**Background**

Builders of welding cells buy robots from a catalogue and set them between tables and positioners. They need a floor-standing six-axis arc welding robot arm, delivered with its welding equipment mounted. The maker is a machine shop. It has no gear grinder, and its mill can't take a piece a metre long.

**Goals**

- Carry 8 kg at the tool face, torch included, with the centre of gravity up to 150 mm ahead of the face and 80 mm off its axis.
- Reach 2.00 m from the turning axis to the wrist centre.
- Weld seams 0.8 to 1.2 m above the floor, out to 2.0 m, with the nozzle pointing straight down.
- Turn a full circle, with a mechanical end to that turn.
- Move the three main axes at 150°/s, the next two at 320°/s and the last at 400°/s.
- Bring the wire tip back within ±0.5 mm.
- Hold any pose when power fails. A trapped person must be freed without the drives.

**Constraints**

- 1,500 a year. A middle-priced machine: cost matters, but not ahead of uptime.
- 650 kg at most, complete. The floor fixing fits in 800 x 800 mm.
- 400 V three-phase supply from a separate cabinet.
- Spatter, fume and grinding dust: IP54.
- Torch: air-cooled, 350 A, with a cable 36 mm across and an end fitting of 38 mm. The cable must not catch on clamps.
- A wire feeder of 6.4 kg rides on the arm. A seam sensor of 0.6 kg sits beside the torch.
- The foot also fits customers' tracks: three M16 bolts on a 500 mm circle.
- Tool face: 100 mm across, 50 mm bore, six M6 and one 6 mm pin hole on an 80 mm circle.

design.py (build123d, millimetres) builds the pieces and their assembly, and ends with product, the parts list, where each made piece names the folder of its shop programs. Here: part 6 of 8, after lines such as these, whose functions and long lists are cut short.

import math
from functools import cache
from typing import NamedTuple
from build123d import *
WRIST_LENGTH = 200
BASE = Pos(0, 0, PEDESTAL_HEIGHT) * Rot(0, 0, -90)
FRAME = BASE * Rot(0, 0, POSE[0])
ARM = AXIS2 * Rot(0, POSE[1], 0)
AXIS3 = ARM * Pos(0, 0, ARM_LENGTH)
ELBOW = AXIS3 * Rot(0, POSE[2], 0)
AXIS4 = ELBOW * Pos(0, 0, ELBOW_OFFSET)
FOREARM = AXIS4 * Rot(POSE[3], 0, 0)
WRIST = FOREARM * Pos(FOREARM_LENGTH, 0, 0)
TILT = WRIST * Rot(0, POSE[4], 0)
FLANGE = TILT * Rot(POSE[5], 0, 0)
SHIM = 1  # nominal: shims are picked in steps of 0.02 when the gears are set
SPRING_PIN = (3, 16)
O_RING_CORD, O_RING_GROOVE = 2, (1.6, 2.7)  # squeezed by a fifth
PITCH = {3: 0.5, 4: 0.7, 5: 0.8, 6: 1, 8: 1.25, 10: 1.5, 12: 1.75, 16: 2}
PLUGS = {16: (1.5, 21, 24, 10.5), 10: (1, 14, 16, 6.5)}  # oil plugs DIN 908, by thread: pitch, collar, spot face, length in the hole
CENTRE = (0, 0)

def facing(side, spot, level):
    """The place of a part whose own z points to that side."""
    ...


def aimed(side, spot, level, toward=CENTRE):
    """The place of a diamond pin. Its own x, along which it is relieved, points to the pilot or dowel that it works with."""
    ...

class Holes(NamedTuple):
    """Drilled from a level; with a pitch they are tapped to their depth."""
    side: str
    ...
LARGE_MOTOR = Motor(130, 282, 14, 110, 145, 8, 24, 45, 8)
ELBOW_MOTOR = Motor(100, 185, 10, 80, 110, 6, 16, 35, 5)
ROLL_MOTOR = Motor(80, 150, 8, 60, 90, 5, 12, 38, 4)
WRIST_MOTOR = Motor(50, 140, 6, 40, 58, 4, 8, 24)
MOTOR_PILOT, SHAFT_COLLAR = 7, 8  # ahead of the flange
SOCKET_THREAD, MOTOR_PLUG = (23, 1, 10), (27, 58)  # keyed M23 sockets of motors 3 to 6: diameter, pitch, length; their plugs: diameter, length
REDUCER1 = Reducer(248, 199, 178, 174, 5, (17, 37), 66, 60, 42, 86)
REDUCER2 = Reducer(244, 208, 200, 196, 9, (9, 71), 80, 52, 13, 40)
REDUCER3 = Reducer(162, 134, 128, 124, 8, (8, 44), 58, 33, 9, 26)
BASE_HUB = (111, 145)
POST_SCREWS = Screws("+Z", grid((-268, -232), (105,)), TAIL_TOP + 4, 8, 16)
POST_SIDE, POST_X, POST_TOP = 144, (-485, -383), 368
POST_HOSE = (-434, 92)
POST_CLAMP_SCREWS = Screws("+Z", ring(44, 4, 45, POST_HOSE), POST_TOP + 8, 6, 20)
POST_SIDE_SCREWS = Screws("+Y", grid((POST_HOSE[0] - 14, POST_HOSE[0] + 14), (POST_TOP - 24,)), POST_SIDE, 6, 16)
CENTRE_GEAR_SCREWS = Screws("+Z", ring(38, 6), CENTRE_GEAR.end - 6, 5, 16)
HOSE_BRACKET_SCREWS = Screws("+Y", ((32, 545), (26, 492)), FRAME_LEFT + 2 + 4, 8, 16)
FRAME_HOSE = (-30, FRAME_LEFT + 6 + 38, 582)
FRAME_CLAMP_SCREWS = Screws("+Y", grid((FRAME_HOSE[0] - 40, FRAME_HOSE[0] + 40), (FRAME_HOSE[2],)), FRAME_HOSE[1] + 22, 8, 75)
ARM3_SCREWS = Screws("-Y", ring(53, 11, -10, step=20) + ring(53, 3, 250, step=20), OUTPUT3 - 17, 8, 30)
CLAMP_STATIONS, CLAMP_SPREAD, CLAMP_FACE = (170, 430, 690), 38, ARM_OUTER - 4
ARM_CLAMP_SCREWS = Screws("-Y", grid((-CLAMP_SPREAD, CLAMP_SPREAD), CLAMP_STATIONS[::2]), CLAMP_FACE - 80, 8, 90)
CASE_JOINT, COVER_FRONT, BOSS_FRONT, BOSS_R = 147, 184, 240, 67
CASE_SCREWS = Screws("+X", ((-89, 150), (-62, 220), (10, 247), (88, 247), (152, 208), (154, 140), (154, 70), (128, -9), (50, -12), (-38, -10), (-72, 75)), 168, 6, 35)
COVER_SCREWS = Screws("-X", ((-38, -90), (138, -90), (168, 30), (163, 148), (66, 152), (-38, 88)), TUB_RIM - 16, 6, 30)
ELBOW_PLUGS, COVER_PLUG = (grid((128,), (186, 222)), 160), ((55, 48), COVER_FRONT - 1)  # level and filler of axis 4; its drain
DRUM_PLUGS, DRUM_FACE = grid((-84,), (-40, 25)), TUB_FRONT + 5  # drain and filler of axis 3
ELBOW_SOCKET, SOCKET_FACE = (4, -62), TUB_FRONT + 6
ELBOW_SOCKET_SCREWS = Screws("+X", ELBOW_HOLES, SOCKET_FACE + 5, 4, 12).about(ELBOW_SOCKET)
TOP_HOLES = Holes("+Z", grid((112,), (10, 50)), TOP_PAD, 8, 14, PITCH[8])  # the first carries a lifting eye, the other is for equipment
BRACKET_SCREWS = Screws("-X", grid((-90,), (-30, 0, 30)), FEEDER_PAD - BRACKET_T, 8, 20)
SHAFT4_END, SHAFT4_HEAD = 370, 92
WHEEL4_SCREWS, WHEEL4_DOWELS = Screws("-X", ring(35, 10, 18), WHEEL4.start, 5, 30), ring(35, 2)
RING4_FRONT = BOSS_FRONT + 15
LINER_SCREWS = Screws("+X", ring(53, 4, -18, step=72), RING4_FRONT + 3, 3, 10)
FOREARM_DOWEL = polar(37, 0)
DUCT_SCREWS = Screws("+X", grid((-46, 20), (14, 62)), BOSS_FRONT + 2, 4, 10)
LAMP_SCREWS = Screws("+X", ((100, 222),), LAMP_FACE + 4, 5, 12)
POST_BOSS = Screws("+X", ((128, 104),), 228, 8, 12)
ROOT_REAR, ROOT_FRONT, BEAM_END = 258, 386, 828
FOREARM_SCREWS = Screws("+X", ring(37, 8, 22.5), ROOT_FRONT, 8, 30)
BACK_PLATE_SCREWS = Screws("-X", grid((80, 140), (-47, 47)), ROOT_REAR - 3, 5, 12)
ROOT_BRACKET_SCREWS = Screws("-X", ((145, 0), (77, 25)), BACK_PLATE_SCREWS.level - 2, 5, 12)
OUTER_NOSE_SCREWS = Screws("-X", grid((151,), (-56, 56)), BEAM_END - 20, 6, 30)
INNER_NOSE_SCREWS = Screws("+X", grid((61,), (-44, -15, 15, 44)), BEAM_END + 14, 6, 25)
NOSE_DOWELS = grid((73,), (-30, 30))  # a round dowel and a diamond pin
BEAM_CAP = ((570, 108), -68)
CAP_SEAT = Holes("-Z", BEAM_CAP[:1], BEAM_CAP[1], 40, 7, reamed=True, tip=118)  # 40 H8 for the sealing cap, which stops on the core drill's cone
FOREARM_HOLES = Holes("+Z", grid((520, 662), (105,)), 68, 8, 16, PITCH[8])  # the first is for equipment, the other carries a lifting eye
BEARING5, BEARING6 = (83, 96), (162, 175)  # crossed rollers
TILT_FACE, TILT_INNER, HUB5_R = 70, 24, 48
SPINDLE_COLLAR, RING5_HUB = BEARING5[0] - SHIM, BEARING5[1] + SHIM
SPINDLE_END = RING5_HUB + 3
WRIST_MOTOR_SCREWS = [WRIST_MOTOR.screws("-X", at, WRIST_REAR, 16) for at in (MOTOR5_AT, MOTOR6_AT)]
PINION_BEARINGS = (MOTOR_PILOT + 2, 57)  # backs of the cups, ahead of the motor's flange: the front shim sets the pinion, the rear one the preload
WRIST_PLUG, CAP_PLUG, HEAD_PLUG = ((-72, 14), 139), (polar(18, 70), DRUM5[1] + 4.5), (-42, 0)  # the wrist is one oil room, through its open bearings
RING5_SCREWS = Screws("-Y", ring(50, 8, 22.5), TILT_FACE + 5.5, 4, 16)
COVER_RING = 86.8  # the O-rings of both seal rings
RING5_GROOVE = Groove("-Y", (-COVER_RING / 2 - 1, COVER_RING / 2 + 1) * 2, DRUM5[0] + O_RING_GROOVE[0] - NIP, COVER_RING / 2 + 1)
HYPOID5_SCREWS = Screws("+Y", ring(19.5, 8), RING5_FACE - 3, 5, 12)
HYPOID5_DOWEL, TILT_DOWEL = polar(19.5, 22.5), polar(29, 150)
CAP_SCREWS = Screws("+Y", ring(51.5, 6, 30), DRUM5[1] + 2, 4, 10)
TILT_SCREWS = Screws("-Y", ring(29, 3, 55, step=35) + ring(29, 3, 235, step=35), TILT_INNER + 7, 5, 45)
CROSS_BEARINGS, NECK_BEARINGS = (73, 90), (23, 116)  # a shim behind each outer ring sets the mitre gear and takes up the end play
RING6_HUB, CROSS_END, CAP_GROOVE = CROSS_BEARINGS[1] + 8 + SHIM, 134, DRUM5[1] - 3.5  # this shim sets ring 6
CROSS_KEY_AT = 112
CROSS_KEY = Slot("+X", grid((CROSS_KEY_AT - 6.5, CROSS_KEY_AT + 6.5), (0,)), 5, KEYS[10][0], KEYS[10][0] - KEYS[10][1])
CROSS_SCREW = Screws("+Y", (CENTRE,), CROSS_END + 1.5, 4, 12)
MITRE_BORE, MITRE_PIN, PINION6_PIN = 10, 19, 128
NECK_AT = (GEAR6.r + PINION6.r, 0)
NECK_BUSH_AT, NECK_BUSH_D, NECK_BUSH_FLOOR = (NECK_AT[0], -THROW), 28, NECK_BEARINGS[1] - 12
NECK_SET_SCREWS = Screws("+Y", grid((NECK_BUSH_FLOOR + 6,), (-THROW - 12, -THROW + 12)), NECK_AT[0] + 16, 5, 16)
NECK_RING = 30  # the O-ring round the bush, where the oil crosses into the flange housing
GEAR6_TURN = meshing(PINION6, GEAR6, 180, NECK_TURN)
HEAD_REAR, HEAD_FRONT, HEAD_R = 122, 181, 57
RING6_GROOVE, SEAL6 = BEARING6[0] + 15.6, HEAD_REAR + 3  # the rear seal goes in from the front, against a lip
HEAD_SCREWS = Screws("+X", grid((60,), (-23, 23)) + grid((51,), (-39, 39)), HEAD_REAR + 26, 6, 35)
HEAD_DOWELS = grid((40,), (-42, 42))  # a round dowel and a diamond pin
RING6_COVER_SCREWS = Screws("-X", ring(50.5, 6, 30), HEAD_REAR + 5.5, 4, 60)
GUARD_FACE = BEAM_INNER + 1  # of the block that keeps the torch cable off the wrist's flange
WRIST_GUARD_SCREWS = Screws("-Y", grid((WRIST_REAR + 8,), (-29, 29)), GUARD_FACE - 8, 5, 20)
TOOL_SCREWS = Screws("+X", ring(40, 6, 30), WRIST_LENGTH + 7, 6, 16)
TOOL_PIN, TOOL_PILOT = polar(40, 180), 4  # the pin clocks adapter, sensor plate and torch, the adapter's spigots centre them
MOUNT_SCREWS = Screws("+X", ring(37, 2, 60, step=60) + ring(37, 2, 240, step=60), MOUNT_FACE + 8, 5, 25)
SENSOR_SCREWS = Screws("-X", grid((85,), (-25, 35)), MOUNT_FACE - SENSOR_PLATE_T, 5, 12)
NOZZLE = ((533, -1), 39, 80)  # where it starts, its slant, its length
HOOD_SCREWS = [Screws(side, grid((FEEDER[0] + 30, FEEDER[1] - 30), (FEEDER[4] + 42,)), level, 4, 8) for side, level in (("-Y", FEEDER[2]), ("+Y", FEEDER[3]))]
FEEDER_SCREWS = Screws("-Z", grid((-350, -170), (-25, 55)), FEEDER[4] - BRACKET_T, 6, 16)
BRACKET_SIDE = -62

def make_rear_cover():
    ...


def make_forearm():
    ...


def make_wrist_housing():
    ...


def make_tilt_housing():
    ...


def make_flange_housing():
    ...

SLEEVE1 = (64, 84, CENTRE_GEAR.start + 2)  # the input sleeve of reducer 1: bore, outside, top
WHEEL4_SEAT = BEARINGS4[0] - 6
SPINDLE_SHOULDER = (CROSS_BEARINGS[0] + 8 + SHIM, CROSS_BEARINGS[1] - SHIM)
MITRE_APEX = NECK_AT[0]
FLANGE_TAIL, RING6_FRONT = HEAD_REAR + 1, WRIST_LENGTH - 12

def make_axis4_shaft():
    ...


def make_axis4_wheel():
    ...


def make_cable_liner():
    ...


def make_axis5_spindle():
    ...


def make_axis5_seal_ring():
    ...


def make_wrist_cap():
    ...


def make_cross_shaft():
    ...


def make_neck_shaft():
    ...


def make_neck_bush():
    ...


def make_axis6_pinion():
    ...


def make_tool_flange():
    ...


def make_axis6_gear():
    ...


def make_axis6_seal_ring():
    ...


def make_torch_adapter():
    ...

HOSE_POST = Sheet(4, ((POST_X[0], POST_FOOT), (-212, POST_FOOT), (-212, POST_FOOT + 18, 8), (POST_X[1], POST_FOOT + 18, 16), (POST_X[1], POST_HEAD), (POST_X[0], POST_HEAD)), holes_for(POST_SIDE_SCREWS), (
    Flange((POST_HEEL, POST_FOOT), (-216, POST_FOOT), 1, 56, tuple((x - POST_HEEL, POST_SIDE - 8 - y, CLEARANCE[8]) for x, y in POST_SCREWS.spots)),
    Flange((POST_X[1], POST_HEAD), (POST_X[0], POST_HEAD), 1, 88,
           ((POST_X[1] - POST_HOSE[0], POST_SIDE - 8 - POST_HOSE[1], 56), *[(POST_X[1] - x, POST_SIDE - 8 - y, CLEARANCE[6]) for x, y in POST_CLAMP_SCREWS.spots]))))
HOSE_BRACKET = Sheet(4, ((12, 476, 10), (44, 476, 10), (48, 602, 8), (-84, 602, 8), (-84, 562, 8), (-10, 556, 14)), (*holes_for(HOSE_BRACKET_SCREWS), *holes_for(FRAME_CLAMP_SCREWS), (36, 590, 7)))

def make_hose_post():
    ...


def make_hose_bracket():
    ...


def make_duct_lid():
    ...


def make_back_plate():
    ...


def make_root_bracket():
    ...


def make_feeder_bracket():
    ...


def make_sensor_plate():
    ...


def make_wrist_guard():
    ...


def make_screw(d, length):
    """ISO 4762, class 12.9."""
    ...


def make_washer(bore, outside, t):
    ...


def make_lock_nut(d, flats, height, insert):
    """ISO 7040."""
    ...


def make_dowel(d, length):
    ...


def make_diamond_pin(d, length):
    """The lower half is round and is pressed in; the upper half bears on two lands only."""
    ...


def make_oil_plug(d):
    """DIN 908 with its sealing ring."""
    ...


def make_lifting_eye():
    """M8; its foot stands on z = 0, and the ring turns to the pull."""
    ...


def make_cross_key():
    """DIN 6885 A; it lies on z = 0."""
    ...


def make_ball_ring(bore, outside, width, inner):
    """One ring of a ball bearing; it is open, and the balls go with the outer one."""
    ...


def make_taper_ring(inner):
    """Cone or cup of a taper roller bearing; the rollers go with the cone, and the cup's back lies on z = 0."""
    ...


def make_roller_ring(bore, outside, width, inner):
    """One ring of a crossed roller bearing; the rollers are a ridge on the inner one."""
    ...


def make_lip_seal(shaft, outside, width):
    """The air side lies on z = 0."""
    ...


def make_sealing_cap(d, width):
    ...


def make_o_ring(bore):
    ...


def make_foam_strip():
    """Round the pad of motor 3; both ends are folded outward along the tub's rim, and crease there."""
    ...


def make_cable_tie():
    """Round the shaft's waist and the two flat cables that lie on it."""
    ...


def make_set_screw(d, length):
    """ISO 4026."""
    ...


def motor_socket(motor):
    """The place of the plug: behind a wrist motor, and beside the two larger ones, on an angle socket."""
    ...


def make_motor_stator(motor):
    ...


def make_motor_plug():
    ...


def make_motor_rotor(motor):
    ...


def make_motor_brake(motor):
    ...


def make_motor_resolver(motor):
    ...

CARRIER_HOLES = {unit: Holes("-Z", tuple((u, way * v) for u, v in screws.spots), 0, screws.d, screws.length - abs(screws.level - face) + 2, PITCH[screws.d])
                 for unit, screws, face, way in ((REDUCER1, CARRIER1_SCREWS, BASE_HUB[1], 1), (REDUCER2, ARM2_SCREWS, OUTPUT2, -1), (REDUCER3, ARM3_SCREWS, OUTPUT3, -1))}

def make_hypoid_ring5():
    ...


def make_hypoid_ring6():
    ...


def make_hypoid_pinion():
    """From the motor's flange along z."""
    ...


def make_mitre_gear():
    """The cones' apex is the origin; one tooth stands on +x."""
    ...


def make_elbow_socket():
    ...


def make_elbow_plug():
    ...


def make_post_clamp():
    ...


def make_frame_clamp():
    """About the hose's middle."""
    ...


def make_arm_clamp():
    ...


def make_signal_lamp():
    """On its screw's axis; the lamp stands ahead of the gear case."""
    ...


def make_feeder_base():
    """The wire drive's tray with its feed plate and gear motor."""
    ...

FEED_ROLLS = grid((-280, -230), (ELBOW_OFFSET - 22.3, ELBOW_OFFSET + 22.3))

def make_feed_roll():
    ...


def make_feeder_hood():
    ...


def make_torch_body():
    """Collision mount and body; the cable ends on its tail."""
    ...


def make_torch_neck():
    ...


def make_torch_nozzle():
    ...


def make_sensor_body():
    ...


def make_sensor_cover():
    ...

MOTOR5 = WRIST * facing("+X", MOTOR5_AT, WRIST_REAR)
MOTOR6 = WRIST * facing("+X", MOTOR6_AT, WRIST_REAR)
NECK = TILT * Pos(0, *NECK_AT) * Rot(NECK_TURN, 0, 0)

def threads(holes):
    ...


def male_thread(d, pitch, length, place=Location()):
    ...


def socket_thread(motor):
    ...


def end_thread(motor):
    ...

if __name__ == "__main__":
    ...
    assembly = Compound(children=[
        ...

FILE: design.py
        AXIS4 * make_cable_liner(),  # Cable liner-1
        *[AXIS4 * at * make_screw(3, 10) for at in LINER_SCREWS.places()],  # Screw M3x10
        AXIS4 * facing("+X", CENTRE, RING4_FRONT) * make_washer(2 * BOSS_R - 7, 2 * BOSS_R - 1, 4),  # Felt ring-1
        FOREARM * make_axis4_shaft(),  # Axis 4 shaft-1
        FOREARM * make_cable_tie(),  # Cable tie-1
        FOREARM * facing("+X", FOREARM_DOWEL, SHAFT4_END - 10) * make_dowel(6, 20),  # Dowel 6x20-6
        FOREARM * make_axis4_wheel(),  # Axis 4 wheel-1
        *[FOREARM * facing("+X", at, WHEEL4_SEAT - 8) * make_dowel(5, 16) for at in WHEEL4_DOWELS],  # Dowel 5x16
        *[FOREARM * at * make_screw(5, 30) for at in WHEEL4_SCREWS.places()],  # Screw M5x30
        *[ELBOW * at * make_screw(6, 35) for at in CASE_SCREWS.places()],  # Screw M6x35
        ELBOW * facing("+X", CENTRE, BOSS_FRONT) * make_duct_lid(),  # Duct lid-1
        *[ELBOW * at * make_screw(4, 10) for at in DUCT_SCREWS.places()],  # Screw M4x10
        *[ELBOW * at * make_screw(8, 12) for at in POST_BOSS.places()],  # Screw M8x12
        *[ELBOW * facing("+Y", at, ELBOW_PLUGS[1]) * make_oil_plug(16) for at in ELBOW_PLUGS[0]],  # Oil plug
        ELBOW * facing("+X", *COVER_PLUG) * make_oil_plug(16),  # Oil plug-6
        *[ELBOW * facing("+X", at, DRUM_FACE) * make_oil_plug(16) for at in DRUM_PLUGS],  # Oil plug
        ELBOW * facing("+X", ELBOW_SOCKET, SOCKET_FACE) * make_elbow_socket(),  # Elbow socket-1
        *[ELBOW * at * make_screw(4, 12) for at in ELBOW_SOCKET_SCREWS.places()],  # Screw M4x12
        ELBOW * make_foam_strip(),  # Foam strip-1
        ELBOW * make_rear_cover(),  # Rear cover-1
        *[ELBOW * at * make_screw(6, 30) for at in COVER_SCREWS.places()],  # Screw M6x30
        *[AXIS3 * at * make_screw(8, 30) for at in ARM3_SCREWS.places()],  # Screw M8x30
        ELBOW * facing("+X", ELBOW_SOCKET, SOCKET_FACE) * make_elbow_plug(),  # Elbow plug-1
        ELBOW * Pos(0, *LAMP_SCREWS.spots[0]) * make_signal_lamp(),  # Signal lamp-1
        *[ELBOW * at * make_screw(5, 12) for at in LAMP_SCREWS.places()],  # Screw M5x12
        ELBOW * facing("+Z", TOP_HOLES.spots[0], TOP_HOLES.level) * make_lifting_eye(),  # Lifting eye-1
        FOREARM * make_forearm(),  # Forearm-1
        FOREARM * facing("+X", CENTRE, BACK_PLATE_SCREWS.level) * make_back_plate(),  # Forearm back plate-1
        *[FOREARM * at * make_screw(5, 12) for at in BACK_PLATE_SCREWS.places()],  # Screw M5x12
        FOREARM * facing("+X", CENTRE, ROOT_BRACKET_SCREWS.level) * make_root_bracket(),  # Root bracket-1
        *[FOREARM * at * make_screw(5, 12) for at in ROOT_BRACKET_SCREWS.places()],  # Screw M5x12
        FOREARM * facing("-Z", BEAM_CAP[0], BEAM_CAP[1] + CAP_SEAT.depth) * make_sealing_cap(CAP_SEAT.d, CAP_SEAT.depth),  # Sealing cap 40-1
        FOREARM * facing("+Z", FOREARM_HOLES.spots[1], FOREARM_HOLES.level) * make_lifting_eye(),  # Lifting eye-2
        *[FOREARM * at * make_screw(8, 30) for at in FOREARM_SCREWS.places()],  # Screw M8x30
        FOREARM * facing("+X", NOSE_DOWELS[0], BEAM_END - 10) * make_dowel(6, 20),  # Dowel 6x20-7
        FOREARM * aimed("+X", NOSE_DOWELS[1], BEAM_END - 10, NOSE_DOWELS[0]) * make_diamond_pin(6, 20),  # Diamond pin 6x20-5
        WRIST * make_wrist_housing(),  # Wrist housing-1
        WRIST * facing("+Y", CENTRE, BEARING5[0]) * make_roller_ring(50, 80, 13, False),  # Crossed roller bearing 50 outer ring-1
        WRIST * facing("+Y", CENTRE, BEARING5[0]) * make_roller_ring(50, 80, 13, True),  # Crossed roller bearing 50 inner ring-1
        WRIST * facing("+Y", CENTRE, RING5_GROOVE.level - O_RING_CORD / 2) * make_o_ring(COVER_RING),  # O-ring 85x2-1
        WRIST * make_axis5_seal_ring(),  # Axis 5 seal ring-1
        *[WRIST * at * make_screw(4, 16) for at in RING5_SCREWS.places()],  # Screw M4x16
        WRIST * facing("+Y", CENTRE, TILT_FACE + 1) * make_lip_seal(70, 85, 7),  # Lip seal 70x85x7-1
        TILT * make_axis5_spindle(),  # Axis 5 spindle-1
        TILT * facing("-Y", CENTRE, SPINDLE_SHOULDER[0]) * make_washer(20, 28, SHIM),  # Shim ring 20x28-1
        TILT * facing("+Y", CENTRE, SPINDLE_SHOULDER[1]) * make_washer(20, 28, SHIM),  # Shim ring 20x28-2
        TILT * facing("+Y", CENTRE, CROSS_BEARINGS[0]) * make_ball_ring(12, 28, 8, False),  # Bearing 6001 outer ring-3
        TILT * facing("+Y", CENTRE, CROSS_BEARINGS[0]) * make_ball_ring(12, 28, 8, True),  # Bearing 6001 inner ring-3
        TILT * facing("+Y", CENTRE, CROSS_BEARINGS[1]) * make_ball_ring(12, 28, 8, False),  # Bearing 6001 outer ring-4
        TILT * facing("+Y", CENTRE, CROSS_BEARINGS[1]) * make_ball_ring(12, 28, 8, True),  # Bearing 6001 inner ring-4
        TILT * aimed("+Y", HYPOID5_DOWEL, SPINDLE_END - 6) * make_diamond_pin(4, 12),  # Diamond pin 4x12-1
        TILT * facing("-Y", TILT_DOWEL, TILT_FACE + 6) * make_dowel(4, 12),  # Dowel 4x12-3
        TILT * facing("+Y", CENTRE, BEARING5[1]) * make_washer(50, 62, SHIM),  # Shim ring 50x62-1
        TILT * facing("+Y", CENTRE, SPINDLE_COLLAR) * make_washer(50, 62, SHIM),  # Shim ring 50x62-2
        TILT * make_hypoid_ring5(),  # Axis 5 hypoid ring-1
        *[TILT * at * make_screw(5, 12) for at in HYPOID5_SCREWS.places()],  # Screw M5x12
        TILT * make_cross_shaft(),  # Cross shaft-1
        TILT * facing("+Y", CENTRE, MITRE_APEX) * make_mitre_gear(),  # Mitre gear-1
        TILT * facing("+X", (MITRE_APEX + MITRE_PIN, 0), -SPRING_PIN[1] / 2) * make_dowel(*SPRING_PIN),  # Spring pin 3x16-1
        TILT * facing("-Y", CENTRE, RING6_HUB) * make_washer(10, 16, SHIM),  # Shim ring 10x16-1
        TILT * facing("+X", (CROSS_KEY_AT, 0), CROSS_KEY.level - CROSS_KEY.depth) * make_cross_key(),  # Key 3x3x16-1
        TILT * make_hypoid_ring6(),  # Axis 6 hypoid ring-1
        TILT * facing("+Y", CENTRE, CROSS_END) * make_washer(4.3, 18, 1.5),  # End washer M4-2
        *[TILT * at * make_screw(4, 12) for at in CROSS_SCREW.places()],  # Screw M4x12
        MOTOR5 * make_motor_stator(WRIST_MOTOR),  # Wrist motor stator-1
        MOTOR5 * make_motor_rotor(WRIST_MOTOR),  # Wrist motor rotor-1
        MOTOR5 * make_motor_brake(WRIST_MOTOR),  # Wrist motor brake-1
        MOTOR5 * make_motor_resolver(WRIST_MOTOR),  # Wrist motor resolver-1
        MOTOR5 * motor_socket(WRIST_MOTOR) * make_motor_plug(),  # Motor plug-3
        MOTOR5 * Pos(0, 0, MOTOR_PILOT / 2) * make_o_ring(36.8),  # O-ring 36x2-1
        MOTOR5 * Pos(0, 0, MOTOR_PILOT) * make_washer(28, 40, 2),  # Preload shim-1
        MOTOR5 * Pos(0, 0, PINION_BEARINGS[1]) * make_washer(28, 40, SHIM),  # Shim ring 28x40-1
        MOTOR5 * make_hypoid_pinion(),  # Axis 5 hypoid pinion-1
        MOTOR5 * facing("+Z", CENTRE, PINION_BEARINGS[0]) * make_taper_ring(False),  # Bearing 30203 cup-1
        MOTOR5 * facing("+Z", CENTRE, PINION_BEARINGS[0]) * make_taper_ring(True),  # Bearing 30203 cone-1
        MOTOR5 * facing("-Z", CENTRE, PINION_BEARINGS[1]) * make_taper_ring(False),  # Bearing 30203 cup-2
        MOTOR5 * facing("-Z", CENTRE, PINION_BEARINGS[1]) * make_taper_ring(True),  # Bearing 30203 cone-2
        *[WRIST * at * make_screw(4, 16) for at in WRIST_MOTOR_SCREWS[0].places()],  # Screw M4x16
        MOTOR6 * make_motor_stator(WRIST_MOTOR),  # Wrist motor stator-2
        MOTOR6 * make_motor_rotor(WRIST_MOTOR),  # Wrist motor rotor-2
        MOTOR6 * make_motor_brake(WRIST_MOTOR),  # Wrist motor brake-2
        MOTOR6 * make_motor_resolver(WRIST_MOTOR),  # Wrist motor resolver-2
        MOTOR6 * motor_socket(WRIST_MOTOR) * make_motor_plug(),  # Motor plug-4
        MOTOR6 * Pos(0, 0, MOTOR_PILOT / 2) * make_o_ring(36.8),  # O-ring 36x2-2
        MOTOR6 * Pos(0, 0, MOTOR_PILOT) * make_washer(28, 40, 2),  # Preload shim-2
        MOTOR6 * Pos(0, 0, PINION_BEARINGS[1]) * make_washer(28, 40, SHIM),  # Shim ring 28x40-2
        MOTOR6 * make_hypoid_pinion(),  # Axis 6 hypoid pinion-1
        MOTOR6 * facing("+Z", CENTRE, PINION_BEARINGS[0]) * make_taper_ring(False),  # Bearing 30203 cup-3
        MOTOR6 * facing("+Z", CENTRE, PINION_BEARINGS[0]) * make_taper_ring(True),  # Bearing 30203 cone-3
        MOTOR6 * facing("-Z", CENTRE, PINION_BEARINGS[1]) * make_taper_ring(False),  # Bearing 30203 cup-4
        MOTOR6 * facing("-Z", CENTRE, PINION_BEARINGS[1]) * make_taper_ring(True),  # Bearing 30203 cone-4
        *[WRIST * at * make_screw(4, 16) for at in WRIST_MOTOR_SCREWS[1].places()],  # Screw M4x16
        WRIST * make_wrist_cap(),  # Wrist cap-1
        WRIST * facing("+Y", CENTRE, CAP_GROOVE) * make_o_ring(88.8),  # O-ring 87x2-1
        *[WRIST * at * make_screw(4, 10) for at in CAP_SCREWS.places()],  # Screw M4x10
        *[WRIST * facing("+Y", *at) * make_oil_plug(10) for at in (WRIST_PLUG, CAP_PLUG)],  # Oil plug M10
        WRIST * facing("-Y", CENTRE, GUARD_FACE) * make_wrist_guard(),  # Wrist guard-1
        *[WRIST * at * make_screw(5, 20) for at in WRIST_GUARD_SCREWS.places()],  # Screw M5x20
        *[FOREARM * at * make_screw(6, 25) for at in INNER_NOSE_SCREWS.places()],  # Screw M6x25
        *[FOREARM * at * make_screw(6, 30) for at in OUTER_NOSE_SCREWS.places()],  # Screw M6x30
        TILT * facing("+Y", CENTRE, TILT_FACE - O_RING_GROOVE[0] / 2) * make_o_ring(36.8),  # O-ring 36x2-3
        TILT * make_tilt_housing(),  # Tilt housing-1
        TILT * facing("+X", NECK_AT, NECK_BEARINGS[0] + 8) * make_washer(20, 28, SHIM),  # Shim ring 20x28-3
        TILT * facing("+X", NECK_AT, NECK_BEARINGS[0]) * make_ball_ring(12, 28, 8, False),  # Bearing 6001 outer ring-5
        TILT * facing("+X", NECK_AT, NECK_BEARINGS[0]) * make_ball_ring(12, 28, 8, True),  # Bearing 6001 inner ring-5
        TILT * facing("-X", NECK_BUSH_AT, NECK_BUSH_FLOOR) * make_washer(20, 28, SHIM),  # Shim ring 20x28-4
        TILT * facing("+X", NECK_BUSH_AT, NECK_BEARINGS[1]) * Rot(0, 0, 90) * make_neck_bush(),  # Neck bush-1
        *[TILT * at * make_set_screw(5, 16) for at in NECK_SET_SCREWS.places()],  # Set screw M5x16
        TILT * facing("+X", NECK_BUSH_AT, HEAD_REAR - O_RING_GROOVE[0] / 2) * make_o_ring(NECK_RING),  # O-ring 30x2-1
        TILT * facing("+X", NECK_AT, NECK_BEARINGS[1]) * make_ball_ring(12, 24, 6, False),  # Bearing 6901 outer ring-1
        TILT * facing("+X", NECK_AT, NECK_BEARINGS[1]) * make_ball_ring(12, 24, 6, True),  # Bearing 6901 inner ring-1
        NECK * make_neck_shaft(),  # Neck shaft-1
        NECK * facing("+X", CENTRE, 0) * make_mitre_gear(),  # Mitre gear-2
        NECK * facing("+Y", (MITRE_PIN, 0), -SPRING_PIN[1] / 2) * make_dowel(*SPRING_PIN),  # Spring pin 3x16-2
        NECK * make_axis6_pinion(),  # Axis 6 pinion-1

        NECK * facing("+Y", (PINION6_PIN, 0), -SPRING_PIN[1] / 2) * make_dowel(*SPRING_PIN),  # Spring pin 3x16-3
        TILT * facing("+X", HEAD_DOWELS[0], HEAD_REAR - 6) * make_dowel(4, 12),  # Dowel 4x12-4
        TILT * aimed("+X", HEAD_DOWELS[1], HEAD_REAR - 6, HEAD_DOWELS[0]) * make_diamond_pin(4, 12),  # Diamond pin 4x12-2
        TILT * facing("-X", NECK_AT, -37) * make_sealing_cap(32, 7),  # Sealing cap 32-1
        *[TILT * at * make_screw(5, 45) for at in TILT_SCREWS.places()],  # Screw M5x45
        TILT * make_flange_housing(),  # Flange housing-1
        TILT * facing("+X", CENTRE, SEAL6) * make_lip_seal(55, 68, 7),  # Lip seal 55x68x7-1
        TILT * facing("-X", HEAD_PLUG, HEAD_REAR) * make_oil_plug(10),  # Oil plug M10-3
        TILT * make_axis6_seal_ring(),  # Axis 6 seal ring-1
        TILT * facing("+X", CENTRE, RING6_GROOVE) * make_o_ring(COVER_RING),  # O-ring 85x2-2
        TILT * facing("-X", CENTRE, RING6_FRONT) * make_lip_seal(70, 85, 7),  # Lip seal 70x85x7-2
        FLANGE * make_tool_flange(),  # Tool flange-1
        TILT * facing("+X", CENTRE, BEARING6[0]) * make_roller_ring(60, 90, 13, False),  # Crossed roller bearing 60 outer ring-1
        TILT * facing("+X", CENTRE, BEARING6[0]) * make_roller_ring(60, 90, 13, True),  # Crossed roller bearing 60 inner ring-1
        FLANGE * Rot(GEAR6_TURN, 0, 0) * make_axis6_gear(),  # Axis 6 gear-1
        *[TILT * at * make_screw(4, 60) for at in RING6_COVER_SCREWS.places()],  # Screw M4x60
        *[TILT * at * make_screw(6, 35) for at in HEAD_SCREWS.places()],  # Screw M6x35
        FLANGE * facing("+X", TOOL_PIN, WRIST_LENGTH - 10) * make_dowel(6, 35),  # Dowel 6x35-1
        FLANGE * make_torch_adapter(),  # Torch adapter-1
        *[FLANGE * at * make_screw(6, 16) for at in TOOL_SCREWS.places()],  # Screw M6x16
        FLANGE * facing("+X", CENTRE, SENSOR_SCREWS.level) * make_sensor_plate(),  # Sensor plate-1
        FLANGE * make_sensor_body(),  # Sensor body-1
        FLANGE * make_sensor_cover(),  # Sensor cover-1
        *[FLANGE * at * make_screw(5, 12) for at in SENSOR_SCREWS.places()],  # Screw M5x12
        FLANGE * make_torch_body(),  # Torch body-1
        FLANGE * make_torch_neck(),  # Torch neck-1
        FLANGE * Pos(NOZZLE[0][0], 0, NOZZLE[0][1]) * Rot(0, 90 + NOZZLE[1], 0) * make_torch_nozzle(),  # Torch nozzle-1
        *[FLANGE * at * make_screw(5, 25) for at in MOUNT_SCREWS.places()],  # Screw M5x25
        ELBOW * facing("-Y", CENTRE, BRACKET_SIDE) * make_feeder_bracket(),  # Feeder bracket-1
        *[ELBOW * at * make_screw(8, 20) for at in BRACKET_SCREWS.places()],  # Screw M8x20
        ELBOW * make_feeder_base(),  # Feeder drive-1
        ELBOW * make_feeder_hood(),  # Feeder hood-1
        *[ELBOW * Pos(at[0], 0, at[1]) * make_feed_roll() for at in FEED_ROLLS],  # Feed roll
        *[ELBOW * at * make_screw(4, 8) for at in HOOD_SCREWS[0].places()],  # Screw M4x8
        *[ELBOW * at * make_screw(4, 8) for at in HOOD_SCREWS[1].places()],  # Screw M4x8
        *[ELBOW * at * make_screw(6, 16) for at in FEEDER_SCREWS.places()],  # Screw M6x16
        *[ARM * Pos(0, 0, at) * make_arm_clamp() for at in CLAMP_STATIONS[::2]],  # Arm clamp
        *[ARM * at * make_screw(8, 90) for at in ARM_CLAMP_SCREWS.places()],  # Screw M8x90
        FRAME * facing("-Y", CENTRE, HOSE_BRACKET_SCREWS.level) * make_hose_bracket(),  # Hose bracket-1
        FRAME * Pos(*FRAME_HOSE) * make_frame_clamp(),  # Frame clamp-1
        *[FRAME * at * make_screw(8, 75) for at in FRAME_CLAMP_SCREWS.places()],  # Screw M8x75
        *[FRAME * facing("-Y", at, HOSE_BRACKET_SCREWS.level - HOSE_BRACKET.t) * make_lock_nut(8, 13, 6.8, 2.4) for at in FRAME_CLAMP_SCREWS.spots],  # Lock nut M8
        *[FRAME * at * make_screw(8, 16) for at in HOSE_BRACKET_SCREWS.places()],  # Screw M8x16
        BASE * facing("-Y", CENTRE, POST_SIDE) * make_hose_post(),  # Hose post-1
        BASE * Pos(*POST_HOSE, POST_TOP) * make_post_clamp(),  # Post clamp-1
        *[BASE * at * make_screw(6, 20) for at in POST_CLAMP_SCREWS.places()],  # Screw M6x20
        *[BASE * facing("-Z", at, POST_TOP - HOSE_POST.t) * make_lock_nut(6, 10, 5.2, 1.8) for at in POST_CLAMP_SCREWS.spots],  # Lock nut M6
        *[BASE * at * make_screw(6, 16) for at in POST_SIDE_SCREWS.places()],  # Screw M6x16
        *[BASE * facing("-Y", at, POST_SIDE - HOSE_POST.t) * make_lock_nut(6, 10, 5.2, 1.8) for at in POST_SIDE_SCREWS.spots],  # Lock nut M6
        *[BASE * at * make_screw(8, 16) for at in POST_SCREWS.places()],  # Screw M8x16
    ])

    product = {
        "name": "Six-axis arc welding robot, 8 kg, 2.00 m",
        "yearly": 1500,
        "pieces": {
            "Pedestal floor": {"folder": "pedestal_floor", "material": "mild steel S235", "finish": "black paint"},
            "Pedestal side": {"folder": "pedestal_side", "material": "mild steel S235", "finish": "black paint"},
            "Pedestal front": {"folder": "pedestal_front", "material": "mild steel S235", "finish": "black paint"},
            "Pedestal gusset": {"folder": "pedestal_gusset", "material": "mild steel S235", "finish": "black paint"},
            "Pedestal top": {"folder": "pedestal_top", "material": "mild steel S235", "finish": "black paint"},
            "Frame": {"folder": "frame", "material": "ductile iron", "finish": "#d9d2c3 paint"},
            "Centre gear": {"folder": "centre_gear", "material": "alloy steel 42CrMo4", "finish": "ground steel"},
            "Stop pin": {"folder": "stop_pin", "material": "steel C45", "finish": "#d9d2c3 paint"},
            "Stop collar": {"folder": "stop_collar", "material": "mild steel S235", "finish": "#d9d2c3 paint"},
            "Base": {"folder": "base", "material": "ductile iron", "finish": "#d9d2c3 paint"},
            "Guard tube": {"folder": "guard_tube", "material": "steel C45", "finish": "blackened steel"},
            "Base floor": {"folder": "base_floor", "material": "mild steel S235", "finish": "zinc steel"},
            "Connector box": {"folder": "connector_box", "material": "aluminium A356", "finish": "black paint"},
            "Measuring board": {"folder": "measuring_board", "material": "FR4", "finish": "green plastic"},
            "Brake board": {"folder": "brake_board", "material": "FR4", "finish": "green plastic"},
            "Base lid": {"folder": "base_lid", "material": "mild steel S235", "finish": "#d9d2c3 paint"},
            "Motor 1 pinion": {"folder": "motor1_pinion", "material": "alloy steel 42CrMo4", "finish": "ground steel"},
            "Outlet plate": {"folder": "outlet_plate", "material": "aluminium 5052-H32", "finish": "#d9d2c3 paint"},
            "Service cap": {"folder": "service_cap", "material": "aluminium 6061-T6", "finish": "#d9d2c3 paint"},
            "Lower arm": {"folder": "lower_arm", "material": "ductile iron", "finish": "#d9d2c3 paint"},
            "Window cover": {"folder": "window_cover", "material": "TPE", "finish": "black plastic"},
            "Elbow housing": {"folder": "elbow_housing", "material": "aluminium A356", "finish": "#d9d2c3 paint"},
            "Idler shaft": {"folder": "idler_shaft", "material": "case-hardening steel 16MnCr5", "finish": "ground steel"},
            "Idler wheel": {"folder": "idler_wheel", "material": "alloy steel 42CrMo4", "finish": "ground steel"},
            "Idler bush": {"folder": "idler_bush", "material": "steel C45", "finish": "ground steel"},
            "Motor 4 pinion": {"folder": "motor4_pinion", "material": "case-hardening steel 16MnCr5", "finish": "ground steel"},
            "Gear cover": {"folder": "gear_cover", "material": "aluminium A356", "finish": "#d9d2c3 paint"},
            "Axis 4 spacer": {"folder": "axis4_spacer", "material": "steel C45", "finish": "ground steel"},
            "Axis 4 inner spacer": {"folder": "axis4_inner_spacer", "material": "steel C45", "finish": "ground steel"},
            "Axis 4 seal ring": {"folder": "axis4_seal_ring", "material": "aluminium 6061-T6", "finish": "#d9d2c3 paint"},
            "Cable liner": {"folder": "cable_liner", "material": "acetal (POM)", "finish": "white plastic"},
            "Axis 4 shaft": {"folder": "axis4_shaft", "material": "alloy steel 42CrMo4", "finish": "ground steel"},
            "Axis 4 wheel": {"folder": "axis4_wheel", "material": "alloy steel 42CrMo4", "finish": "ground steel"},
            "Duct lid": {"folder": "duct_lid", "material": "mild steel S235", "finish": "#d9d2c3 paint"},
            "Rear cover": {"folder": "rear_cover", "material": "aluminium A356", "finish": "#d9d2c3 paint"},
            "Forearm": {"folder": "forearm", "material": "aluminium A356", "finish": "#d9d2c3 paint"},
            "Forearm back plate": {"folder": "back_plate", "material": "aluminium 5052-H32", "finish": "#d9d2c3 paint"},
            "Root bracket": {"folder": "root_bracket", "material": "mild steel S235", "finish": "#d9d2c3 paint"},
            "Wrist housing": {"folder": "wrist_housing", "material": "aluminium A356", "finish": "#d9d2c3 paint"},
            "Axis 5 seal ring": {"folder": "axis5_seal_ring", "material": "aluminium 6061-T6", "finish": "#d9d2c3 paint"},
            "Axis 5 spindle": {"folder": "axis5_spindle", "material": "alloy steel 42CrMo4", "finish": "ground steel"},
            "Cross shaft": {"folder": "cross_shaft", "material": "alloy steel 42CrMo4", "finish": "ground steel"},
            "Wrist cap": {"folder": "wrist_cap", "material": "aluminium 6061-T6", "finish": "#d9d2c3 paint"},
            "Wrist guard": {"folder": "wrist_guard", "material": "aluminium 5052-H32", "finish": "#d9d2c3 paint"},
            "Tilt housing": {"folder": "tilt_housing", "material": "aluminium A356", "finish": "#d9d2c3 paint"},
            "Neck bush": {"folder": "neck_bush", "material": "steel C45", "finish": "ground steel"},
            "Neck shaft": {"folder": "neck_shaft", "material": "alloy steel 42CrMo4", "finish": "ground steel"},
            "Axis 6 pinion": {"folder": "axis6_pinion", "material": "case-hardening steel 16MnCr5", "finish": "ground steel"},
            "Flange housing": {"folder": "flange_housing", "material": "aluminium A356", "finish": "#d9d2c3 paint"},
            "Axis 6 seal ring": {"folder": "axis6_seal_ring", "material": "aluminium 6061-T6", "finish": "#d9d2c3 paint"},
            "Tool flange": {"folder": "tool_flange", "material": "alloy steel 42CrMo4", "finish": "ground steel"},
            "Axis 6 gear": {"folder": "axis6_gear", "material": "alloy steel 42CrMo4", "finish": "ground steel"},
            "Torch adapter": {"folder": "torch_adapter", "material": "aluminium 6061-T6", "finish": "aluminium"},
            "Sensor plate": {"folder": "sensor_plate", "material": "aluminium 5052-H32", "finish": "aluminium"},
            "Feeder bracket": {"folder": "feeder_bracket", "material": "mild steel S235", "finish": "black paint"},
            "Hose bracket": {"folder": "hose_bracket", "material": "mild steel S235", "finish": "black paint"},
            "Hose post": {"folder": "hose_post", "material": "mild steel S235", "finish": "black paint"},
            "Lip seal 60x80x8": {"bought": "rotary shaft seal 60 x 80 x 8, type A, nbr", "material": "rubber", "finish": "black rubber", "grams": 34},
            "Reducer 1 case": {"bought": "hollow cycloidal reducer size 120, 64 to 1, 1170 N m, with main bearings for 3920 N m of tilt, output seal and drain port", "material": "steel", "finish": "#d9d2c3 paint", "grams": 7800},
            "Reducer 1 carrier": {"bought": "hollow cycloidal reducer size 120, 64 to 1, 1170 N m, with main bearings for 3920 N m of tilt, output seal and drain port", "material": "steel", "finish": "ground steel", "grams": 6000, "threads": threads(CARRIER_HOLES[REDUCER1])},
            "Reducer 1 main bearing": {"bought": "hollow cycloidal reducer size 120, 64 to 1, 1170 N m, with main bearings for 3920 N m of tilt, output seal and drain port", "material": "steel", "finish": "ground steel", "grams": 380},
            "Reducer 1 disc": {"bought": "hollow cycloidal reducer size 120, 64 to 1, 1170 N m, with main bearings for 3920 N m of tilt, output seal and drain port", "material": "steel", "finish": "ground steel", "grams": 1100},
            "Reducer 1 crank": {"bought": "hollow cycloidal reducer size 120, 64 to 1, 1170 N m, with main bearings for 3920 N m of tilt, output seal and drain port", "material": "steel", "finish": "ground steel", "grams": 170},
            "Reducer 1 input sleeve": {"bought": "hollow cycloidal reducer size 120, 64 to 1, 1170 N m, with main bearings for 3920 N m of tilt, output seal and drain port", "material": "steel", "finish": "ground steel", "grams": 1100, "threads": threads(Holes("+Z", CENTRE_GEAR_SCREWS.spots, SLEEVE1[2] - BASE_HUB[1], 5, 14, PITCH[5]))},
            "O-ring 192x2": {"bought": "O-ring 192 x 2, NBR 70, stretched onto 195.8", "material": "rubber NBR", "finish": "black rubber", "grams": 2.4},
            "O-ring 59x2": {"bought": "ORING 59x2", "material": "rubber NBR"},
            "Bearing 61820 outer ring": {"bought": "thin section bearing 100 x 125 x 13, radial, 18.3 kN", "material": "bearing steel", "finish": "ground steel", "grams": 142},
            "Bearing 61820 inner ring": {"bought": "thin section bearing 100 x 125 x 13, radial, 18.3 kN", "material": "bearing steel", "finish": "ground steel", "grams": 127},
            "Screw M5x16": {"bought": "ISO4762 M5x16"},
            "Screw M10x35": {"bought": "ISO4762 M10x35"},
            "Pull dowel 12x75": {"bought": "hardened dowel pin with extracting thread, ISO 8735, 12 m6 x 75", "material": "steel", "grams": 62},
            "Set screw M16x16": {"bought": "ISO4026 M16x16"},
            "Slot plug": {"bought": "ribbed oval blanking plug 14 x 46", "material": "rubber EPDM", "finish": "black rubber", "grams": 4},
            "Screw M12x50": {"bought": "ISO4762 M12x50"},
            "Screw M4x10": {"bought": "ISO4762 M4x10"},
            "Washer M16": {"bought": "ISO7089 M16"},
            "O-ring 10x2": {"bought": "ORING 10x2", "material": "rubber NBR"},
            "Hose barb": {"bought": "straight hose barb M10x1 for a hose of 6, brass, with sealing ring and ear clip", "material": "brass", "finish": "brass", "grams": 12, "threads": male_thread(10, PLUGS[10][0], 7)},
            "Guide sleeve": {"bought": "hardened drill bush DIN 179 A 17 x 26 x 16", "material": "steel", "finish": "ground steel", "grams": 38},
            "Screw M16x65": {"bought": "ISO4762 M16x65"},
            "Drain plug": {"bought": "screw plug DIN908 M16x1.5, steel, hexagon socket 8, with sealing ring and magnet", "material": "mild steel S235", "finish": "blackened steel", "grams": 22, "threads": male_thread(16, PLUGS[16][0], PLUGS[16][3])},
            "Set screw M8x10": {"bought": "ISO4026 M8x10"},
            "Earth terminal": {"bought": "insulated crimp lug with a 6.4 ring, for 6 mm2", "material": "copper, tinned", "finish": "tin", "grams": 2},
            "Screw M6x12": {"bought": "ISO4762 M6x12"},
            "Sealing cord": {"bought": "round sealing cord 2 mm, NBR, 840 long, spliced", "material": "rubber NBR", "finish": "black rubber", "grams": 3},
            "Power socket": {"bought": "heavy-duty connector size 16, 40 poles, 500 V 16 A, with its hood", "material": "aluminium", "finish": "black plastic", "grams": 260},
            "Power plug": {"bought": "heavy-duty connector size 16, 40 poles, 500 V 16 A, with its hood", "material": "aluminium", "finish": "grey paint", "grams": 330},
            "Screw M4x12": {"bought": "ISO4762 M4x12"},
            "Signal socket": {"bought": "circular flange socket, 12 poles, 60 V 5 A, keyed", "material": "brass", "finish": "nickel", "grams": 45},
            "Screw M3x10": {"bought": "ISO4762 M3x10"},
            "Standoff M3x10": {"bought": "hexagon standoff M3 x 10, male and female, brass", "material": "brass", "finish": "brass", "grams": 2, "threads": [{"male": True, "d": 3, "pitch": 0.5, "from": [0, 0, 0], "to": [0, 0, -6]}, {"male": False, "d": 3, "pitch": 0.5, "from": [0, 0, 10], "to": [0, 0, 2.5]}]},
            "Brake button": {"bought": "sealed push button for a board, 10 mm, changeover contact, 30 V 2 A, momentary", "material": "PA6", "finish": "black plastic", "grams": 3},
            "Screw M3x6": {"bought": "ISO4762 M3x6"},
            "Battery": {"bought": "lithium battery pack 3.6 V 2.6 Ah with protection, lead and plug, in a plastic case with two ears", "material": "plastic", "finish": "blue plastic", "grams": 30},
            "Screw M6x80": {"bought": "ISO4762 M6x80"},
            "Screw M8x16": {"bought": "ISO4762 M8x16"},
            "Large motor stator": {"bought": "AC servo motor 130 square, 400 V 2.5 kW, 12 N m at 2000 rpm, 4500 rpm at most, with key, shaft seal, resolver and 24 V brake of 24 N m", "material": "aluminium", "finish": "#d9d2c3 paint", "grams": 8300},
            "Large motor rotor": {"bought": "AC servo motor 130 square, 400 V 2.5 kW, 12 N m at 2000 rpm, 4500 rpm at most, with key, shaft seal, resolver and 24 V brake of 24 N m", "material": "steel", "finish": "ground steel", "grams": 3000, "threads": end_thread(LARGE_MOTOR)},
            "Large motor brake": {"bought": "AC servo motor 130 square, 400 V 2.5 kW, 12 N m at 2000 rpm, 4500 rpm at most, with key, shaft seal, resolver and 24 V brake of 24 N m", "material": "steel", "finish": "blackened steel", "grams": 1300},
            "Large motor resolver": {"bought": "AC servo motor 130 square, 400 V 2.5 kW, 12 N m at 2000 rpm, 4500 rpm at most, with key, shaft seal, resolver and 24 V brake of 24 N m", "material": "steel", "finish": "copper", "grams": 250},
            "O-ring 105x2": {"bought": "O-ring 105 x 2, NBR 70, stretched onto 106.8", "material": "rubber NBR", "finish": "black rubber", "grams": 1.3},
            "End washer M8": {"bought": "shaft end washer 8.4 x 32 x 2", "material": "steel", "finish": "blackened steel", "grams": 11},
            "Screw M8x20": {"bought": "ISO4762 M8x20"},
            "Screw M8x30": {"bought": "ISO4762 M8x30"},
            "Reducer 2 case": {"bought": "cycloidal reducer size 160, 141 to 1, 1600 N m, with main bearings and output seal", "material": "steel", "finish": "#d9d2c3 paint", "grams": 8200},
            "Reducer 2 carrier": {"bought": "cycloidal reducer size 160, 141 to 1, 1600 N m, with main bearings and output seal", "material": "steel", "finish": "ground steel", "grams": 7800, "threads": threads(CARRIER_HOLES[REDUCER2])},
            "Reducer 2 main bearing": {"bought": "cycloidal reducer size 160, 141 to 1, 1600 N m, with main bearings and output seal", "material": "steel", "finish": "ground steel", "grams": 560},
            "Reducer 2 disc": {"bought": "cycloidal reducer size 160, 141 to 1, 1600 N m, with main bearings and output seal", "material": "steel", "finish": "ground steel", "grams": 1700},
            "Reducer 2 crank": {"bought": "cycloidal reducer size 160, 141 to 1, 1600 N m, with main bearings and output seal", "material": "steel", "finish": "ground steel", "grams": 480},
            "O-ring 200x2": {"bought": "O-ring 200 x 2, NBR 70, stretched onto 204.8", "material": "rubber NBR", "finish": "black rubber", "grams": 2.5},
            "O-ring 140x2": {"bought": "ORING 140x2", "material": "rubber NBR"},
            "Screw M8x70": {"bought": "ISO4762 M8x70"},
            "Reducer 2 input gear": {"bought": "cycloidal reducer size 160, 141 to 1, 1600 N m, with main bearings and output seal", "material": "steel", "finish": "ground steel", "grams": 350},
            "Screw M8x45": {"bought": "ISO4762 M8x45"},
            "Screw M8x25": {"bought": "ISO4762 M8x25"},
            "Oil plug": {"bought": "screw plug DIN908 M16x1.5, steel, hexagon socket 8, with sealing ring", "material": "mild steel S235", "finish": "#d9d2c3 paint", "grams": 22, "threads": male_thread(16, PLUGS[16][0], PLUGS[16][3])},
            "Level plug": {"bought": "screw plug DIN908 M16x1.5, steel, hexagon socket 8, with sealing ring", "material": "mild steel S235", "finish": "#d9d2c3 paint", "grams": 22, "threads": male_thread(16, PLUGS[16][0], PLUGS[16][3])},
            "Magnet plug": {"bought": "screw plug DIN908 M16x1.5, steel, hexagon socket 8, with sealing ring and magnet", "material": "mild steel S235", "finish": "blackened steel", "grams": 22, "threads": male_thread(16, PLUGS[16][0], PLUGS[16][3])},
            "Screw M6x20": {"bought": "ISO4762 M6x20"},
            "Cable entry": {"bought": "split cable entry seal, round 82, six ways, IP67", "material": "PA6", "finish": "#d9d2c3 paint", "grams": 70},
            "Damper": {"bought": "polyurethane stop damper 44 x 60 x 14 on a steel washer", "material": "polyurethane", "finish": "dark grey plastic", "grams": 45},
            "Stop damper": {"bought": "polyurethane stop damper 32 x 64 x 44, 95 Shore A, on a steel washer", "material": "polyurethane", "finish": "#cdb89a plastic", "grams": 105},
            "Elbow stop damper": {"bought": "polyurethane stop damper 32 x 32 x 26, 95 Shore A, on a steel washer", "material": "polyurethane", "finish": "#cdb89a plastic", "grams": 30},
            "Screw M6x16": {"bought": "ISO4762 M6x16"},
            "Reducer 3 case": {"bought": "cycloidal reducer size 42, 126 to 1, 412 N m, with main bearings and output seal", "material": "steel", "finish": "#d9d2c3 paint", "grams": 2300},
            "Reducer 3 carrier": {"bought": "cycloidal reducer size 42, 126 to 1, 412 N m, with main bearings and output seal", "material": "steel", "finish": "ground steel", "grams": 2000, "threads": threads(CARRIER_HOLES[REDUCER3])},
            "Reducer 3 main bearing": {"bought": "cycloidal reducer size 42, 126 to 1, 412 N m, with main bearings and output seal", "material": "steel", "finish": "ground steel", "grams": 350},
            "Reducer 3 disc": {"bought": "cycloidal reducer size 42, 126 to 1, 412 N m, with main bearings and output seal", "material": "steel", "finish": "ground steel", "grams": 420},
            "Reducer 3 crank": {"bought": "cycloidal reducer size 42, 126 to 1, 412 N m, with main bearings and output seal", "material": "steel", "finish": "ground steel", "grams": 130},
            "O-ring 128x2": {"bought": "O-ring 128 x 2, NBR 70, stretched onto 130.8", "material": "rubber NBR", "finish": "black rubber", "grams": 1.6},
            "O-ring 80x2": {"bought": "ORING 80x2", "material": "rubber NBR"},
            "Screw M6x40": {"bought": "ISO4762 M6x40"},
            "Elbow motor stator": {"bought": "AC servo motor 100 square, 400 V 1.2 kW, 4 N m at 3000 rpm, 4500 rpm at most, with key, shaft seal, resolver and 24 V brake of 8 N m", "material": "aluminium", "finish": "black paint", "grams": 3900, "threads": socket_thread(ELBOW_MOTOR)},
            "Elbow motor rotor": {"bought": "AC servo motor 100 square, 400 V 1.2 kW, 4 N m at 3000 rpm, 4500 rpm at most, with key, shaft seal, resolver and 24 V brake of 8 N m", "material": "steel", "finish": "ground steel", "grams": 1300, "threads": end_thread(ELBOW_MOTOR)},
            "Elbow motor brake": {"bought": "AC servo motor 100 square, 400 V 1.2 kW, 4 N m at 3000 rpm, 4500 rpm at most, with key, shaft seal, resolver and 24 V brake of 8 N m", "material": "steel", "finish": "blackened steel", "grams": 700},
            "Elbow motor resolver": {"bought": "AC servo motor 100 square, 400 V 1.2 kW, 4 N m at 3000 rpm, 4500 rpm at most, with key, shaft seal, resolver and 24 V brake of 8 N m", "material": "steel", "finish": "copper", "grams": 150},
            "Motor plug": {"bought": "keyed hybrid plug M23, 4 power poles 630 V and 8 signal poles, with coupling nut and strain relief", "material": "zinc", "finish": "nickel", "grams": 110, "threads": threads(Holes("-Z", (CENTRE,), 1, SOCKET_THREAD[0], SOCKET_THREAD[2] - 1, SOCKET_THREAD[1]))},
            "O-ring 75x2": {"bought": "O-ring 75 x 2, NBR 70, stretched onto 76.8", "material": "rubber NBR", "finish": "black rubber", "grams": 1.0},
            "Reducer 3 input gear": {"bought": "cycloidal reducer size 42, 126 to 1, 412 N m, with main bearings and output seal", "material": "steel", "finish": "ground steel", "grams": 110},
            "Screw M5x30": {"bought": "ISO4762 M5x30"},
            "Bearing 6001 outer ring": {"bought": "BEARING 6001"},
            "Bearing 6001 inner ring": {"bought": "BEARING 6001"},
            "Roll motor stator": {"bought": "AC servo motor 80 square, 400 V 750 W, 2.4 N m at 3000 rpm, 4500 rpm at most, with key, shaft seal, resolver and 24 V brake of 4 N m", "material": "aluminium", "finish": "black paint", "grams": 2100, "threads": socket_thread(ROLL_MOTOR)},
            "Roll motor rotor": {"bought": "AC servo motor 80 square, 400 V 750 W, 2.4 N m at 3000 rpm, 4500 rpm at most, with key, shaft seal, resolver and 24 V brake of 4 N m", "material": "steel", "finish": "ground steel", "grams": 650, "threads": end_thread(ROLL_MOTOR)},
            "Roll motor brake": {"bought": "AC servo motor 80 square, 400 V 750 W, 2.4 N m at 3000 rpm, 4500 rpm at most, with key, shaft seal, resolver and 24 V brake of 4 N m", "material": "steel", "finish": "blackened steel", "grams": 400},
            "Roll motor resolver": {"bought": "AC servo motor 80 square, 400 V 750 W, 2.4 N m at 3000 rpm, 4500 rpm at most, with key, shaft seal, resolver and 24 V brake of 4 N m", "material": "steel", "finish": "copper", "grams": 90},
            "O-ring 56x2": {"bought": "O-ring 56 x 2, NBR 70, stretched onto 56.8", "material": "rubber NBR", "finish": "black rubber", "grams": 0.7},
            "End washer M4": {"bought": "shaft end washer 4.3 x 18 x 1.5", "material": "steel", "finish": "blackened steel", "grams": 3},
            "Screw M5x20": {"bought": "ISO4762 M5x20"},
            "Lip seal 60x75x8": {"bought": "rotary shaft seal 60 x 75 x 8, type A, nbr", "material": "rubber", "finish": "black rubber", "grams": 34},
            "Dowel 6x20": {"bought": "ISO2338 6x20"},
            "Bearing 71816 outer ring": {"bought": "angular contact ball bearing 71816, 25 degrees, 80 x 100 x 10, 15 kN, faces matched for a medium preload", "material": "bearing steel", "finish": "ground steel", "grams": 95},
            "Bearing 71816 inner ring": {"bought": "angular contact ball bearing 71816, 25 degrees, 80 x 100 x 10, 15 kN, faces matched for a medium preload", "material": "bearing steel", "finish": "ground steel", "grams": 55},
            "Lip seal 85x100x9": {"bought": "rotary shaft seal 85 x 100 x 9, type A, nbr", "material": "rubber", "finish": "black rubber", "grams": 54},
            "Cable bush": {"bought": "slit rubber bush for flat cables, 30 x 13 x 15", "material": "rubber NBR", "finish": "black rubber", "grams": 5},
            "Cable tie": {"bought": "nylon ratchet strap 4.8 wide and 300 long, drawn round the shaft and two flat cables", "material": "PA6", "finish": "black plastic", "grams": 2},
            "Felt ring": {"bought": "self-adhesive felt sealing strip 3 x 4, 410 long", "material": "felt", "finish": "dark grey fabric", "grams": 2},
            "O-ring 14x2": {"bought": "ORING 14x2", "material": "rubber NBR"},
            "End washer M6": {"bought": "hardened shaft end washer 6.4 x 20 x 3", "material": "steel", "finish": "blackened steel", "grams": 7},
            "O-ring 95x2": {"bought": "O-ring 95 x 2, NBR 70, stretched onto 96.8", "material": "rubber NBR", "finish": "black rubber", "grams": 1.2},
            "Diamond pin 6x20": {"bought": "diamond locating pin, hardened and ground, shank 6 p6 x 10, head 5.97 x 10", "material": "steel", "finish": "ground steel", "grams": 3.5},
            "Dowel 5x16": {"bought": "ISO2338 5x16"},
            "Screw M6x35": {"bought": "ISO4762 M6x35"},
            "Screw M8x12": {"bought": "ISO4762 M8x12"},
